We're building our own robot joints and need a frameless torque motor for them: just the stator and the rotor as two loose rings, since the joint already has the housing, hollow shaft, bearings, brake and encoder. We'd use about 10,000 a year. I need 1.2 N m continuously and 3.5 N m for a few seconds, up to 2,500 rpm on our 48 V drive, which gives 12 A rms continuously and 40 A rms at peak. It must also turn smoothly at a crawl.

The joint is fixed. The stator gets bonded into an 85 E7 bore against a shoulder that is open to 83.5 mm. You have 5 mm below that shoulder and 22 mm above it, before our leads go on. The rotor gets bonded on a 58.5 h6 shaft with 15 mm of seat. Our bearings can let the rotor run 0.1 mm off centre, and it must never touch. Keep the pair under 400 g. We solder on our own leads from the upper end: AWG16 for the three phases, and two thin ones (AWG20 to 26) so that the drive can read winding temperature from a 10k NTC.

It lives with grease mist, condensation and vibration, so the winding has to be sealed. Insulation should be class F, and the winding should stay below 120 C at the continuous rating. Assume that the aluminium housing sheds heat at 2.5 K/W into a 25 C room. I'd like to make a set for about 450 dollars.

**Design reasoning**

## What 13.25 mm of radius must hold

The bore and shaft leave (85 − 58.5)/2 = 13.25 mm for the whole motor. I aim above the brief: 1.4 N m at 10.9 A, 4.2 N m at 35 A, and 3,000 rpm.

From the shaft outward, the radius goes to:

- rotor ring 1.3, glue 0.05, magnets 2.05, band 0.05
- running gap 0.3
- pole shoe 0.6, winding window 7.1, yoke 1.8

The stack is 13 mm high. The peak torque puts 4.2/0.0306 = 137 N on the magnets' glue. Over about 2,400 mm² that is 0.06 MPa, against several MPa for a warm structural epoxy, so glue can carry the torque and no keys are needed.

## Choices that decide the torque

| Choice | Taken | Alternative, and why it loses |
|---|---|---|
| Teeth and poles | 24 and 28 | With 20 poles, each carries 1.4 times the flux. Ring and yoke would grow by about 1.2 mm, taken from the 7.1 mm window. Cogging would have 120 steps a turn, not 168. |
| Core | separate teeth in a closed yoke ring | In a one-piece core, finished coils would have to enter from the bore, where the shoes block them. Even without shoes, the last coil is 10 mm wide and its neighbours stand about 9.4 mm apart. |
| Wire | flat, 1.35 x 0.4 | Round wire of the same 0.54 mm² takes 24% more room when stacked squarely. |
| Rotor | Halbach ring, with side magnets between the poles | With plain alternating poles, the 1.3 mm ring must carry all the return flux. |
| Connections | one circuit board | Four stamped rings with insulators need more tools and more handling. |

## Torque and voltage from one tooth

A tooth is 2.8 mm wide. At an estimated 1.79 T, less the sheets' coatings, it carries about 63 µWb. Each coil has 35 turns. Two neighbouring coils in series make a path, and their 30 degree phase shift costs 3.4%. The path links 63 µWb x 70 x 0.966 = 4.3 mWb.

- **Torque:** 1.5 x 14 pole pairs x 4.3 mWb x 15.4 A (the peak of 10.9 A rms) = 1.4 N m.
- **Back EMF at 3,000 rpm:** 4.3 mWb x 4,398 rad/s = 19 V peak per phase, or 23 V rms between lines. A 48 V bus offers 34 V.
- **Current density:** four paths share 10.9 A, so the wire carries 2.725/0.54 = 5.05 A/mm².

## Getting a full coil onto a tooth with a shoe

The shoes leave slot openings of 0.8 mm, so the coil must go on from the yoke end. The tooth's root is therefore a 25 degree dovetail no wider than the tooth: 2.33 mm at the neck and 2.8 mm at the end. The coil's eye is 2.95 mm wide and passes over it. The tooth and its coil then slide down into the yoke ring.

The coil has five rows of 6, 7, 7, 7 and 8 turns, stepping with the wedge-shaped slot. Neighbouring coils come within 0.12 mm. A coil has 0.075 mm to the steel, of which the core's epoxy coat takes 0.05. Coils must therefore be pressed to size.

The shoes continue past the stack, 1.4 mm below and 3.2 mm above. There they back the coil heads, but they are only 0.6 mm thick and gain little flux.

## Joining 48 wire ends in 22 mm

The board lies on the coils' outer rows. Open notches in its rim take all 48 ends, so no coil end has to be threaded through a hole. Finishes are soldered in their notches. Each start gets a copper stud, soldered over the wire and onto its pad.

The phase leads go into square solder cups and the sensor leads into round ones. All five are swaged in the board, so they stay tight while a lead is soldered. The thermistor hangs between two coil heads.

Resin fills the slots and both ends, with 0.33 mm under the lower coil heads and 0.69 mm over the board. It seals the winding, except at the studs and terminals, which need varnish, and leads heat into the core.

## Pieces at 10,000 sets a year

| Piece | Material | Process, and what it asks |
|---|---|---|
| 24 teeth | grain-oriented electrical steel | stamped and bonded; grain along the tooth, flat packets |
| Yoke ring | electrical steel NO20 | stamped whole, so one die spaces all slots |
| 24 coils | copper winding, self-bonding | wound, pressed, baked; inner corners of about one wire thickness |
| Board | FR4, six layers | etched, drilled, routed |
| 24 studs | copper ETP, tinned | cold headed; blind socket, no undercut |
| 3 phase and 2 sensor terminals | copper ETP, tinned | cold headed, swaged; cups end above the board |
| Potting | cast epoxy, heat-conducting | vacuum cast round a soft mandrel; 0.5 degree draft |
| Rotor ring | 42CrMo4, nickel plated | turned from tube; bore and magnet seat in one chucking |
| 28 poles, 28 side magnets | NdFeB, plated | sliced from block, radii ground; glue room at the flanks |
| Rotor band | glass roving in epoxy | one layer wound wet, without overlap |

The only bought component is the thermistor, a 1.4 mm glass bead of 10 kilohm.

The cost aim favours stamping and cold heading: 240,000 teeth and as many studs a year repay their tools. Slicing lets the poles be cut with the field through their thickness and the side magnets with it across their width, without press tools. It is still the dearest process here.

## Order of assembly

1. Push each coil over its tooth and bond it to the shoe.
2. Slide the teeth into the yoke ring with adhesive, and cure between a collet and a spreading mandrel.
3. Swage and solder the terminals in the board, and insert the thermistor.
4. Lower the board onto the coils, solder the finishes and thermistor, then reflow the studs over the starts.
5. Test the winding, then pot it. Varnish the studs and lacquer the tooth faces, but keep the terminals free for solder.
6. Bond the poles to the rotor ring, push in the side magnets, clamp, cure and wind the band.

The rings ship apart.

## Check against the brief

| Target | Verdict |
|---|---|
| 1.2 N m continuous | to be tested; about 1.4 at 10.9 A |
| 3.5 N m peak | to be tested; 4.2 expected at 35 A |
| 2,500 rpm on 48 V | to be tested under load; back EMF is about 19 V of 34 V |
| Smooth at a crawl | to be tested |
| 85 E7 bore, 83.5 shoulder opening | met; 85 js8, and the 82.6 lower ring passes |
| 5 mm below the shoulder, 22 above | met; 4 and 20.4 |
| 58.5 h6 shaft, 15 mm seat | met; H7 bore, 13.5 long |
| No contact at 0.1 mm off centre | not shown; an estimated 0.11 for making and 0.02 for the tooth faces' lacquer leave 0.07 of the 0.3 gap, but play in the two bonded seats can alone take (0.134 + 0.049)/2 = 0.09. Fixtures must centre both rings while they are bonded, and the sum must be redone |
| 400 g | met; 360 g |
| Leads and NTC | met for AWG16 (1.8 mm cups) and the 10k bead; not shown for stranded AWG20, itself about 1.0 mm across, so the 1.0 mm cups must be widened |
| Sealed winding, class F | sealing not met as shipped, as the terminals stay bare until the leads are soldered and varnished; the varnished joints to be tested, also in grease mist and vibration; class F not met, as FR4 is usually rated 130 C and the board needs a 155 C laminate |
| Winding below 120 C | to be tested; an estimated 24 W x 2.5 K/W + 10 K in the motor + 25 C = 95 C |
| 450 dollars | not costed, quotes needed before release; stamping, heading and the single board serve it |

**Trade-offs and open points**

- The sliced magnets work against the cost aim. Pressed blanks with ground radii should be cheaper and are worth pursuing.
- The thin shoe packets are awkward to stack.
- The coil clearances leave little for error, so the pressing tolerance has to be worked out.
- The yoke is only 0.7 mm deep behind each dovetail. A housing 60 K above its bonding temperature stretches it to an estimated 250 MPa. The 0.1 mm slot corners raise that further, so fatigue from heating cycles must be calculated, and the outer grooves made shallower if it fails.
- The studs and terminals stand out of the resin, so the joint's cover must keep clear of them. Against condensation, the studs get an air-drying class F insulating varnish after potting. The terminals must get the same varnish once the leads are soldered, which adds a step to fitting the motor that the buyer has yet to agree to.
- The stator's seat is bare steel and needs dry storage. Condensation would also rust bare tooth faces in service, so they get a rust-proof lacquer of at most 0.02 mm. That takes the 0.09 mm left in the gap down to 0.07, and a scratch made while fitting the rotor can still rust, so fitting needs a thin sleeve in the gap. Varnish, lacquer and sleeve aren't in the model yet.
- A potted stator can't be repaired.

design.py (build123d, millimetres) builds the pieces and their assembly, and ends with product, the parts list, where each made piece names the folder of its shop programs. Its other words: bodies: what moves as one, the first standing still; joins: how the copies of a body hold; joints: a tree, each at 0 in the pose drawn; lifted: off the floor for this move; order: each copy with the way it comes from, and how far; show: about six seconds of the product at work; set: formed after fitting; comes_out: pulls right out; hosted: borne by the machine named in part_of; part_of: the larger machine; in_place: wound, tied or threaded where it sits; yearly: how many are made in a year; spec: the ratings, loads, sizes and flows of such a product.

FILE: design.py
"""Frameless torque motor 85 x 13: a potted 24-slot stator and its loose 28-pole rotor."""
from math import cos, radians, sin, tan

from build123d import *


# Stator
STATOR_D = 85  # ISO 286 js8, bonded in a housing bore of 85 E7
STACK = 13
LOWER_RING, UPPER_RING = 4, 6
STACK_TOP = LOWER_RING + STACK
RESIN_TOP = STACK_TOP + UPPER_RING
TEETH = 24
PITCH = 360 / TEETH
DRAFT = 0.5
VOLTS, AMPS, WATTS, RPM = 48, 10.9, 440, 3000  # continuous, in a metal housing
PEAK_TORQUE, GRAMS = 4.2, 360

# Core; x runs outward along a tooth
BORE = 66
TOOTH_SHEET, YOKE_SHEET = 0.23, 0.2
SLOT_OPENING, SHOE_R = 0.8, 0.2
SHOE_DOWN, SHOE_UP = 1.4, 3.2  # packets of pole shoe beyond the stack
SHOE_EDGE_X, SHOE_ROOT_X = 33.3, 33.6
TOOTH_W, YOKE_X = 2.8, 40.7
END_SHEET_W = 2.2  # the end sheets are narrower, for the corners of the coil's eye
GROOVE_W, GROOVE_X, GROOVE_LIP_R = 1.6, 41.9, 0.4
ROOT_X, ROOT_R, DOVETAIL = 41.2, 0.1, 25  # no wider than the tooth, so that the coil passes over it
ROOT = [(YOKE_X, TOOTH_W / 2 - (ROOT_X - YOKE_X) * tan(radians(DOVETAIL))), (ROOT_X, TOOTH_W / 2)]
CORE_GLUE = 0.02  # bond line at the flanks; the root's end seats steel on steel
CORE_COAT = 0.05  # epoxy, which insulates the slots

# Winding
WIRE, ENAMEL = (1.35, 0.4), 0.02  # flat wire, wide and thick
TURN_W, TURN_T = WIRE[0] + 2 * ENAMEL, WIRE[1] + 2 * ENAMEL
ROWS = (6, 7, 7, 7, 8)  # turns that lie on each other, from shoe to yoke; they step with the slot
TURNS, PATHS = sum(ROWS), 4
COIL_PLAY = (YOKE_X - SHOE_ROOT_X - len(ROWS) * TURN_W) / 2  # room for the core's coat
EYE_W, EYE_H = TOOTH_W + 2 * COIL_PLAY, STACK + 4 * COIL_PLAY
WINDING = "UuvVWwuUVvwW" * 2  # phase of each tooth; small letters are connected in reverse

BOARD_D, BOARD_BORE, BOARD_T = 81.6, 67.2, 1.2
BOARD_Z = LOWER_RING + (STACK + EYE_H) / 2 + (max(ROWS) + 1) * TURN_T  # on the coils' outer rows
BOARD_TOP = BOARD_Z + BOARD_T
STUD_CIRCLE, STUD_ANGLE = 79.2, 3.2
STUD_W, STUD_TOP, STUD_R = 2.3, RESIN_TOP + 1.4, 0.4
STUD_HOLE, STUD_DEPTH = 1.5, 1.5  # socket for a coil's start
LINK_ANGLE = -STUD_ANGLE  # of a coil's finish
NOTCH_CIRCLE, NOTCH_W, SOLDER_PLAY = 77.2, 0.9, 0.1
NOTCH_LENGTH = BOARD_D - NOTCH_CIRCLE  # of the slot that the rim cuts in half
TERMINAL_CIRCLE, TERMINAL_TOP = 72, RESIN_TOP + 1.2
PHASE_MIDDLE, PHASE_PITCH = 44, 11.3
PHASE_ANGLES = [PHASE_MIDDLE + k * PHASE_PITCH for k in (-1, 0, 1)]
PHASE_W, PHASE_R, PHASE_CUP = 2.8, 0.2, 1.8  # solder cup for AWG16
SENSOR_ANGLES = [63.4, 70.3]
SENSOR_D, SENSOR_CUP = 2, 1  # solder cup for AWG26 to AWG20
PHASE_SHANK, SENSOR_SHANK, CUP_DEPTH = 2, 1.2, 1.7  # the cups end above the board
CUP_CONE = 0.4  # at a cup's floor; it leaves a full wall between cup and shank
TAIL_WALL, TAIL_DEPTH, SWAGE_W, SWAGE_H = 0.25, 0.2, 0.35, 0.2  # hollow tail, rolled over under the board
NTC_ANGLE = 5.5 * PITCH  # between two coil heads
NTC_D, NTC_R, NTC_LENGTH, NTC_DROP = 1.4, 0.6, 2, 2.25
NTC_WIRE, NTC_PITCH, NTC_HOLE = 0.25, 1.1, 0.4

# Potting
RESIN_D, RESIN_BORE, RESIN_R, RESIN_CHAMFER = 82.6, 66.3, 0.4, 0.3
FOOT_D, FOOT_H, BLEND_H = 83.7, 0.5, 1.3  # blended step at the root of the upper ring
LEAD_IN_W, LEAD_IN_H = 1.8, 1.1  # shallow cone under the bore

# Rotor
ROTOR_BORE = 58.5  # ISO 286 H7, bonded on the joint's h6 shaft
ROTOR_LENGTH = 13.5
RING_D, RING_CHAMFER = 61.1, 0.3
POLES, MAGNET_D, GLUE = 28, 65.3, 0.05
MAGNET_ARC, SIDE_ARC = 9.4, 3.1  # a Halbach ring, with room for plating and glue between the flanks
MAGNET_CHAMFER, BAND = 0.2, 0.05
ROTOR_Z = LOWER_RING + (STACK - ROTOR_LENGTH) / 2  # working height, centred on the stack
ROTOR_DROP, ROTOR_LIFT = 20, 50  # it has no stop, and leaves the bore at either end


def polar(diameter, angle):
    return diameter / 2 * cos(radians(angle)), diameter / 2 * sin(radians(angle))


def both_sides(points):
    return [(x, -y) for x, y in points] + points[::-1]


def shoe_side(x):
    return x, x * tan(radians(PITCH / 2)) - SLOT_OPENING / 2


def tooth_section():
    with BuildSketch() as section:
        Polygon(*both_sides([shoe_side(BORE / 2 - 1), shoe_side(SHOE_EDGE_X), (SHOE_ROOT_X, TOOTH_W / 2),
                             (YOKE_X, TOOTH_W / 2), *ROOT]), align=None)
        Circle(BORE / 2, mode=Mode.SUBTRACT)
        fillet(section.vertices().filter_by(lambda v: v.X < YOKE_X - 1), SHOE_R)
        fillet(section.vertices().group_by(Axis.X)[-1], ROOT_R)
    return section.sketch


def make_tooth():
    """Laminated tooth. Its coil goes on over the root, and the dovetail then slides down into the yoke ring."""
    with BuildPart() as tooth:
        with BuildSketch(Plane.XY.offset(-SHOE_DOWN)):
            add(tooth_section())
        extrude(amount=SHOE_DOWN + STACK + SHOE_UP)
        split(bisect_by=Plane.YZ.offset(SHOE_ROOT_X), keep=Keep.BOTTOM)
        extrude(tooth_section(), amount=STACK)
        with BuildSketch(Plane.YZ.offset(SHOE_ROOT_X)), Locations((0, STACK / 2)), GridLocations(END_SHEET_W + TOOTH_W, STACK, 2, 2):
            Rectangle(TOOTH_W, 2 * TOOTH_SHEET)
        extrude(amount=GROOVE_X - SHOE_ROOT_X, mode=Mode.SUBTRACT)
    return tooth.part


def make_yoke_ring():
    """Closed laminated ring, with a dovetail slot inside and a groove outside for each tooth."""
    with BuildSketch() as slot:
        Polygon(*both_sides([(x, y + CORE_GLUE) for x, y in [(YOKE_X - 1, ROOT[0][1]), *ROOT]]), align=None)
        fillet(slot.vertices().group_by(Axis.X)[-1], ROOT_R)
    with BuildPart() as yoke:
        with BuildSketch() as section:
            Circle(STATOR_D / 2)
            with PolarLocations(GROOVE_X + GROOVE_W / 2, TEETH):
                Rectangle(GROOVE_W, GROOVE_W, mode=Mode.SUBTRACT)
            fillet(section.vertices().group_by(SortBy.DISTANCE)[-1], GROOVE_LIP_R)
            RegularPolygon(YOKE_X, TEETH, major_radius=False, rotation=PITCH / 2, mode=Mode.SUBTRACT)
            with PolarLocations(0, TEETH):
                add(slot.sketch, mode=Mode.SUBTRACT)
        extrude(amount=STACK)
    return yoke.part


def make_coil():
    """Baked coil of flat wire. The turns cross on the upper head, which is a layer higher; both ends stand up from it."""
    with BuildPart() as coil:
        for k, turns in enumerate(ROWS):
            build = turns * TURN_T
            with BuildSketch(Plane.YZ.offset(SHOE_ROOT_X + COIL_PLAY + k * TURN_W)), Locations((0, TURN_T / 2)):
                RectangleRounded(EYE_W + 2 * build, EYE_H + 2 * build + TURN_T, TURN_T + build)
            extrude(amount=TURN_W)
        for angle, top in ((STUD_ANGLE, BOARD_TOP + STUD_DEPTH), (LINK_ANGLE, BOARD_TOP)):
            with BuildSketch(), PolarLocations(STUD_CIRCLE / 2, 1, angle):
                Rectangle(*WIRE)
            extrude(amount=top - LOWER_RING - STACK / 2)
        with BuildSketch(Plane.YZ):
            RectangleRounded(EYE_W, EYE_H, TURN_T)
        extrude(amount=YOKE_X, mode=Mode.SUBTRACT)
    return coil.part


def board_outline():
    with BuildSketch() as outline:
        Circle(BOARD_D / 2)
        Circle(BOARD_BORE / 2, mode=Mode.SUBTRACT)
    return outline.sketch


def make_board():
    """Six layers: phase rings, star point and links. Open notches in the rim take the coils' ends."""
    with BuildPart() as board:
        with BuildSketch():
            add(board_outline())
            for angle in (STUD_ANGLE, LINK_ANGLE):
                with PolarLocations(BOARD_D / 2, TEETH, angle):
                    SlotOverall(NOTCH_LENGTH, NOTCH_W, mode=Mode.SUBTRACT)
            for angles, shank in ((PHASE_ANGLES, PHASE_SHANK), (SENSOR_ANGLES, SENSOR_SHANK)):
                with Locations(*[polar(TERMINAL_CIRCLE, a) for a in angles]):
                    Circle((shank + SOLDER_PLAY) / 2, mode=Mode.SUBTRACT)
            with Locations(*[polar(TERMINAL_CIRCLE + d, NTC_ANGLE) for d in (-NTC_PITCH, NTC_PITCH)]):
                Circle(NTC_HOLE / 2, mode=Mode.SUBTRACT)
        extrude(amount=BOARD_T)
    return board.part


def make_stud():
    """Joint of a coil's start: it is soldered over the wire's end and onto the pad, and leads the current between them."""
    with BuildPart() as stud:
        with BuildSketch() as head:
            Rectangle(STUD_W, STUD_W)
            fillet(head.vertices().group_by(Axis.X)[0], STUD_R)
        extrude(amount=STUD_TOP - BOARD_TOP)
        with Locations(Plane.XY.reverse()):
            Hole(STUD_HOLE / 2, STUD_DEPTH)
    return stud.part


def solder_cup(head, shank, cup):
    """Swaged to the board, so that it stays tight on its pads while a lead is soldered in."""
    with BuildPart() as terminal:
        extrude(head, amount=TERMINAL_TOP - BOARD_TOP)
        with BuildSketch():
            Circle(shank / 2)
        extrude(amount=-BOARD_T)
        with BuildSketch(Plane.XY.offset(-BOARD_T)):
            Circle(shank / 2 + SWAGE_W)
        extrude(amount=-SWAGE_H)
        with Locations(Plane.XY.offset(-BOARD_T - SWAGE_H).reverse()):
            Hole(shank / 2 - TAIL_WALL, SWAGE_H + TAIL_DEPTH)
        with Locations((0, 0, TERMINAL_TOP - BOARD_TOP)):
            Hole(cup / 2, CUP_DEPTH)
        chamfer(terminal.edges(Select.LAST).sort_by(Axis.Z)[0], CUP_CONE)
    return terminal.part


def make_phase_terminal():
    return solder_cup(RectangleRounded(PHASE_W, PHASE_W, PHASE_R), PHASE_SHANK, PHASE_CUP)


def make_sensor_terminal():
    return solder_cup(Circle(SENSOR_D / 2), SENSOR_SHANK, SENSOR_CUP)


def make_thermistor():
    """Glass bead that hangs under the board by its two leads."""
    with BuildPart() as ntc:
        with BuildSketch(Plane.XY.offset(-NTC_DROP)):
            Circle(NTC_D / 2)
        extrude(amount=NTC_LENGTH)
        fillet(ntc.edges().sort_by(Axis.Z)[0], NTC_R)
        with BuildSketch(Plane.XY.offset(BOARD_T)), GridLocations(NTC_PITCH, 0, 2, 1):
            Circle(NTC_WIRE / 2)
        extrude(amount=NTC_LENGTH - NTC_DROP - BOARD_T)
    return ntc.part


def on_circle(diameter, angles, z):
    return [Rot(0, 0, a) * Pos(diameter / 2, 0, z) for a in angles]


TOOTH_PLACES = [Rot(0, 0, k * PITCH) * Pos(0, 0, LOWER_RING) for k in range(TEETH)]
COIL_PLACES = [p * Pos(0, 0, STACK / 2) for p in TOOTH_PLACES]
STUD_PLACES = on_circle(STUD_CIRCLE, [STUD_ANGLE + k * PITCH for k in range(TEETH)], BOARD_TOP)
PHASE_PLACES = on_circle(TERMINAL_CIRCLE, PHASE_ANGLES, BOARD_TOP)
SENSOR_PLACES = on_circle(TERMINAL_CIRCLE, SENSOR_ANGLES, BOARD_TOP)
NTC_PLACES = on_circle(TERMINAL_CIRCLE, [NTC_ANGLE], BOARD_Z)
MAGNET_ANGLES = [360 * k / POLES for k in range(POLES)]
SIDE_ANGLES = [angle + 180 / POLES for angle in MAGNET_ANGLES]


def make_potting():
    """Two end rings, joined through the slots; their bores taper flush with the shoes' ends. Solder fills the board's holes."""
    inner, outer, slope = RESIN_BORE / 2, RESIN_D / 2, tan(radians(DRAFT))
    shoe_top, shoe_foot = STACK_TOP + SHOE_UP, LOWER_RING - SHOE_DOWN
    inserts = [(make_tooth(), TOOTH_PLACES), (make_coil(), COIL_PLACES), (make_yoke_ring(), [Pos(0, 0, LOWER_RING)]),
               (extrude(board_outline(), BOARD_T), [Pos(0, 0, BOARD_Z)]),
               (make_stud(), STUD_PLACES), (make_phase_terminal(), PHASE_PLACES),
               (make_sensor_terminal(), SENSOR_PLACES), (make_thermistor(), NTC_PLACES)]
    with BuildPart() as potting:
        with BuildSketch(Plane.XZ) as section:
            with BuildLine():
                blend = Bezier((FOOT_D / 2, STACK_TOP + FOOT_H), (outer, STACK_TOP + FOOT_H), (outer, STACK_TOP + BLEND_H))
                Polyline(blend @ 1, (outer - slope * UPPER_RING, RESIN_TOP), (inner, RESIN_TOP),
                         (BORE / 2, shoe_top), (inner, shoe_top), (inner, shoe_foot), (BORE / 2, shoe_foot),
                         (inner, LEAD_IN_H), (inner + LEAD_IN_W, 0), (outer - slope * LOWER_RING, 0), (outer, LOWER_RING),
                         (outer, STACK_TOP), (FOOT_D / 2, STACK_TOP), blend @ 0)
            make_face()
            chamfer(section.vertices().group_by(Axis.Y)[-1], RESIN_CHAMFER)
            fillet(section.vertices().group_by(Axis.Y)[0], RESIN_R)
        revolve()
        add([place * piece for piece, places in inserts for place in places], mode=Mode.SUBTRACT, clean=False)
    return potting.solids().sort_by(SortBy.VOLUME)[-1]


def make_rotor_ring():
    with BuildPart() as ring:
        with BuildSketch():
            Circle(RING_D / 2)
            Circle(ROTOR_BORE / 2, mode=Mode.SUBTRACT)
        extrude(amount=ROTOR_LENGTH)
        chamfer(ring.edges().filter_by(GeomType.CIRCLE), RING_CHAMFER)
    return ring.part


def magnet_segment(arc):
    with BuildPart() as magnet:
        with BuildSketch(Plane.XZ.rotated((0, 0, -arc / 2))) as section:
            with Locations((RING_D / 2 + GLUE, 0)):
                Rectangle((MAGNET_D - RING_D) / 2 - GLUE, ROTOR_LENGTH, align=Align.MIN)
            chamfer(section.vertices().group_by(Axis.X)[-1], MAGNET_CHAMFER)
        revolve(revolution_arc=arc)
    return magnet.part


def make_magnet():
    """Pole, magnetised radially; neighbours face opposite ways."""
    return magnet_segment(MAGNET_ARC)


def make_side_magnet():
    """Bar between two poles, magnetised toward the north one. It turns the flux outward, off the thin ring."""
    return magnet_segment(SIDE_ARC)


def make_rotor_band():
    with BuildPart() as band:
        with BuildSketch():
            Circle(MAGNET_D / 2 + BAND)
            Circle(MAGNET_D / 2, mode=Mode.SUBTRACT)
        extrude(amount=ROTOR_LENGTH / 2 - MAGNET_CHAMFER, both=True)
    return band.part


if __name__ == "__main__":
    tooth, coil, stud = make_tooth(), make_coil(), make_stud()
    phase, sensor, magnet, side = make_phase_terminal(), make_sensor_terminal(), make_magnet(), make_side_magnet()
    assembly = Compound(children=[
        *[place * tooth for place in TOOTH_PLACES],  # Tooth
        Location((0, 0, LOWER_RING)) * make_yoke_ring(),  # Yoke ring-1
        *[place * coil for place in COIL_PLACES],  # Coil
        Location((0, 0, BOARD_Z)) * make_board(),  # Board-1
        *[place * stud for place in STUD_PLACES],  # Stud
        *[place * phase for place in PHASE_PLACES],  # Phase terminal
        *[place * sensor for place in SENSOR_PLACES],  # Sensor terminal
        NTC_PLACES[0] * make_thermistor(),  # Thermistor-1
        Location() * make_potting(),  # Potting-1
        Location((0, 0, ROTOR_Z)) * make_rotor_ring(),  # Rotor ring-1
        *[Location((0, 0, ROTOR_Z), angle) * magnet for angle in MAGNET_ANGLES],  # Magnet
        *[Location((0, 0, ROTOR_Z), angle) * side for angle in SIDE_ANGLES],  # Side magnet
        Location((0, 0, ROTOR_Z + ROTOR_LENGTH / 2)) * make_rotor_band(),  # Rotor band-1
    ])


def copies(name, count):
    return [f"{name}-{k + 1}" for k in range(count)]


def outward(angle):
    return [*polar(2, angle), 0]


def pole_joins(n):
    """Coil and dovetail are bonded with epoxy adhesive."""
    return [[f"Tooth-{n}", "Yoke ring-1", "glue"], [f"Coil-{n}", f"Tooth-{n}", "glue"],
            [f"Coil-{n}", "Board-1", "solder"], [f"Stud-{n}", f"Coil-{n}", "solder"], [f"Stud-{n}", "Board-1", "solder"],
            *[["Potting-1", f"{name}-{n}", "glue"] for name in ("Tooth", "Coil", "Stud")]]


def pole_steps(n):
    """A coil is pushed over its tooth and bonded to the back of the shoe; both then go down into the ring."""
    return [{"group": f"pole {n}", "steps": [
        {"put": [f"Tooth-{n}"]},
        {"put": [f"Coil-{n}"], "from": outward((n - 1) * PITCH), "travel": 10}]},
        {"put": [f"@pole {n}"], "from": UP, "travel": 25}]


UP, DOWN = [0, 0, 1], [0, 0, -1]
TERMINALS = copies("Phase terminal", len(PHASE_ANGLES)) + copies("Sensor terminal", len(SENSOR_ANGLES))
MAGNETS = copies("Magnet", POLES) + copies("Side magnet", POLES)
ROTOR = ["Rotor ring-1", *MAGNETS, "Rotor band-1"]

product = {
    "name": "Frameless torque motor 85 x 13",
    "yearly": 10000,
    "part_of": "robot joint",
    "pieces": {
        "Tooth": {"folder": "tooth", "material": "grain-oriented electrical steel", "finish": "steel"},
        "Yoke ring": {"folder": "yoke_ring", "material": "electrical steel NO20", "finish": "steel"},
        "Coil": {"folder": "coil", "material": "copper winding", "finish": "copper"},
        "Board": {"folder": "board", "material": "FR4", "finish": "green plastic"},
        "Stud": {"folder": "stud", "material": "copper ETP", "finish": "tin"},
        "Phase terminal": {"folder": "phase_terminal", "material": "copper ETP", "finish": "tin", "set": True},
        "Sensor terminal": {"folder": "sensor_terminal", "material": "copper ETP", "finish": "tin", "set": True},
        "Thermistor": {"bought": "glass bead NTC thermistor 10k, 1.4 mm", "material": "glass", "finish": "glass", "grams": 0.02},
        # A filled, heat-conducting class F grade
        "Potting": {"folder": "potting", "material": "cast epoxy", "finish": "black plastic"},
        "Rotor ring": {"folder": "rotor_ring", "material": "alloy steel 42CrMo4", "finish": "nickel"},
        # The grade of both is N52SH
        "Magnet": {"folder": "magnet", "material": "magnet NdFeB", "finish": "nickel"},
        "Side magnet": {"folder": "side_magnet", "material": "magnet NdFeB", "finish": "nickel"},
        # Glass roving in epoxy
        "Rotor band": {"folder": "rotor_band", "material": "insulation winding", "finish": "dark grey plastic"},
    },
    "bodies": {"stator": ["Potting-1"], "rotor": ROTOR},
    "joins": [*[join for n in range(1, TEETH + 1) for join in pole_joins(n)],
              *[[name, "Board-1", "solder"] for name in TERMINALS + ["Thermistor-1"]],
              *[[name, "Board-1", "stake"] for name in TERMINALS],
              *[["Potting-1", name, "glue"] for name in TERMINALS + ["Thermistor-1", "Board-1", "Yoke ring-1"]],
              *[[name, to, "glue"] for name in MAGNETS for to in ("Rotor ring-1", "Rotor band-1")]],
    # The rotor is supplied loose and stands here in its working place. The stator's field turns it without
    # contact; the robot joint's shaft carries it, and it slides only for fitting
    "joints": [{"name": "rotor", "type": "turn-slide", "on": "stator", "moves": "rotor", "at": [0, 0, ROTOR_Z], "axis": UP,
                "range": [-ROTOR_DROP, ROTOR_LIFT], "hosted": True, "comes_out": True, "lifted": True}],
    "order": [
        # The ring lies in a collet, and a spreading mandrel seats the teeth in it until the adhesive has cured
        {"put": ["Yoke ring-1"]},
        *[step for n in range(1, TEETH + 1) for step in pole_steps(n)],
        # A nest holds the heads square while the terminals are swaged, and they are soldered from the open underside
        {"group": "board", "steps": [{"put": ["Board-1"]}, {"put": TERMINALS, "from": UP, "travel": 10},
                                     {"put": ["Thermistor-1"], "from": DOWN, "travel": 10}]},
        # It comes down on the coils' heads, with their ends in its open notches; finishes and thermistor are soldered from above
        {"put": ["@board"], "from": UP, "travel": 15},
        # Filled with solder paste and held square in a nest, the studs are set over the starts and reflowed by a hot bar
        {"put": copies("Stud", TEETH), "from": UP, "travel": 10},
        {"put": ["Potting-1"], "in_place": "poured"},
        # A fixture spaces the poles on the ring, then pushes in the side magnets and clamps them until the adhesive has cured
        {"group": "rotor", "steps": [
            {"put": ["Rotor ring-1"]},
            *[{"put": [name], "from": outward(angle), "travel": 10} for name, angle in zip(MAGNETS, MAGNET_ANGLES + SIDE_ANGLES)],
            {"put": ["Rotor band-1"], "in_place": "wound"}]},
        {"put": ["@rotor"], "from": UP, "travel": ROTOR_LIFT}],
    "show": [{"move": {"rotor.slide": ROTOR_LIFT}, "seconds": 1.5}, {"move": {"rotor.slide": 0}, "seconds": 1.5},
             {"move": {"rotor.turn": 360}, "seconds": 4, "steady": True}],
    # The peak torque acts on the magnets and leaves by the ring's bore
    "spec": {"volts": VOLTS, "watts": WATTS, "size": [STATOR_D, STATOR_D, STUD_TOP], "grams": GRAMS,
             "mates": [["Yoke ring-1", "stator seat 85 js8", [0, 0, LOWER_RING], DOWN],
                       ["Rotor ring-1", "bore 58.5 H7", [0, 0, ROTOR_Z], DOWN]],
             "loads": [{"joint": "rotor.turn", "newton_metres": PEAK_TORQUE}]},
}
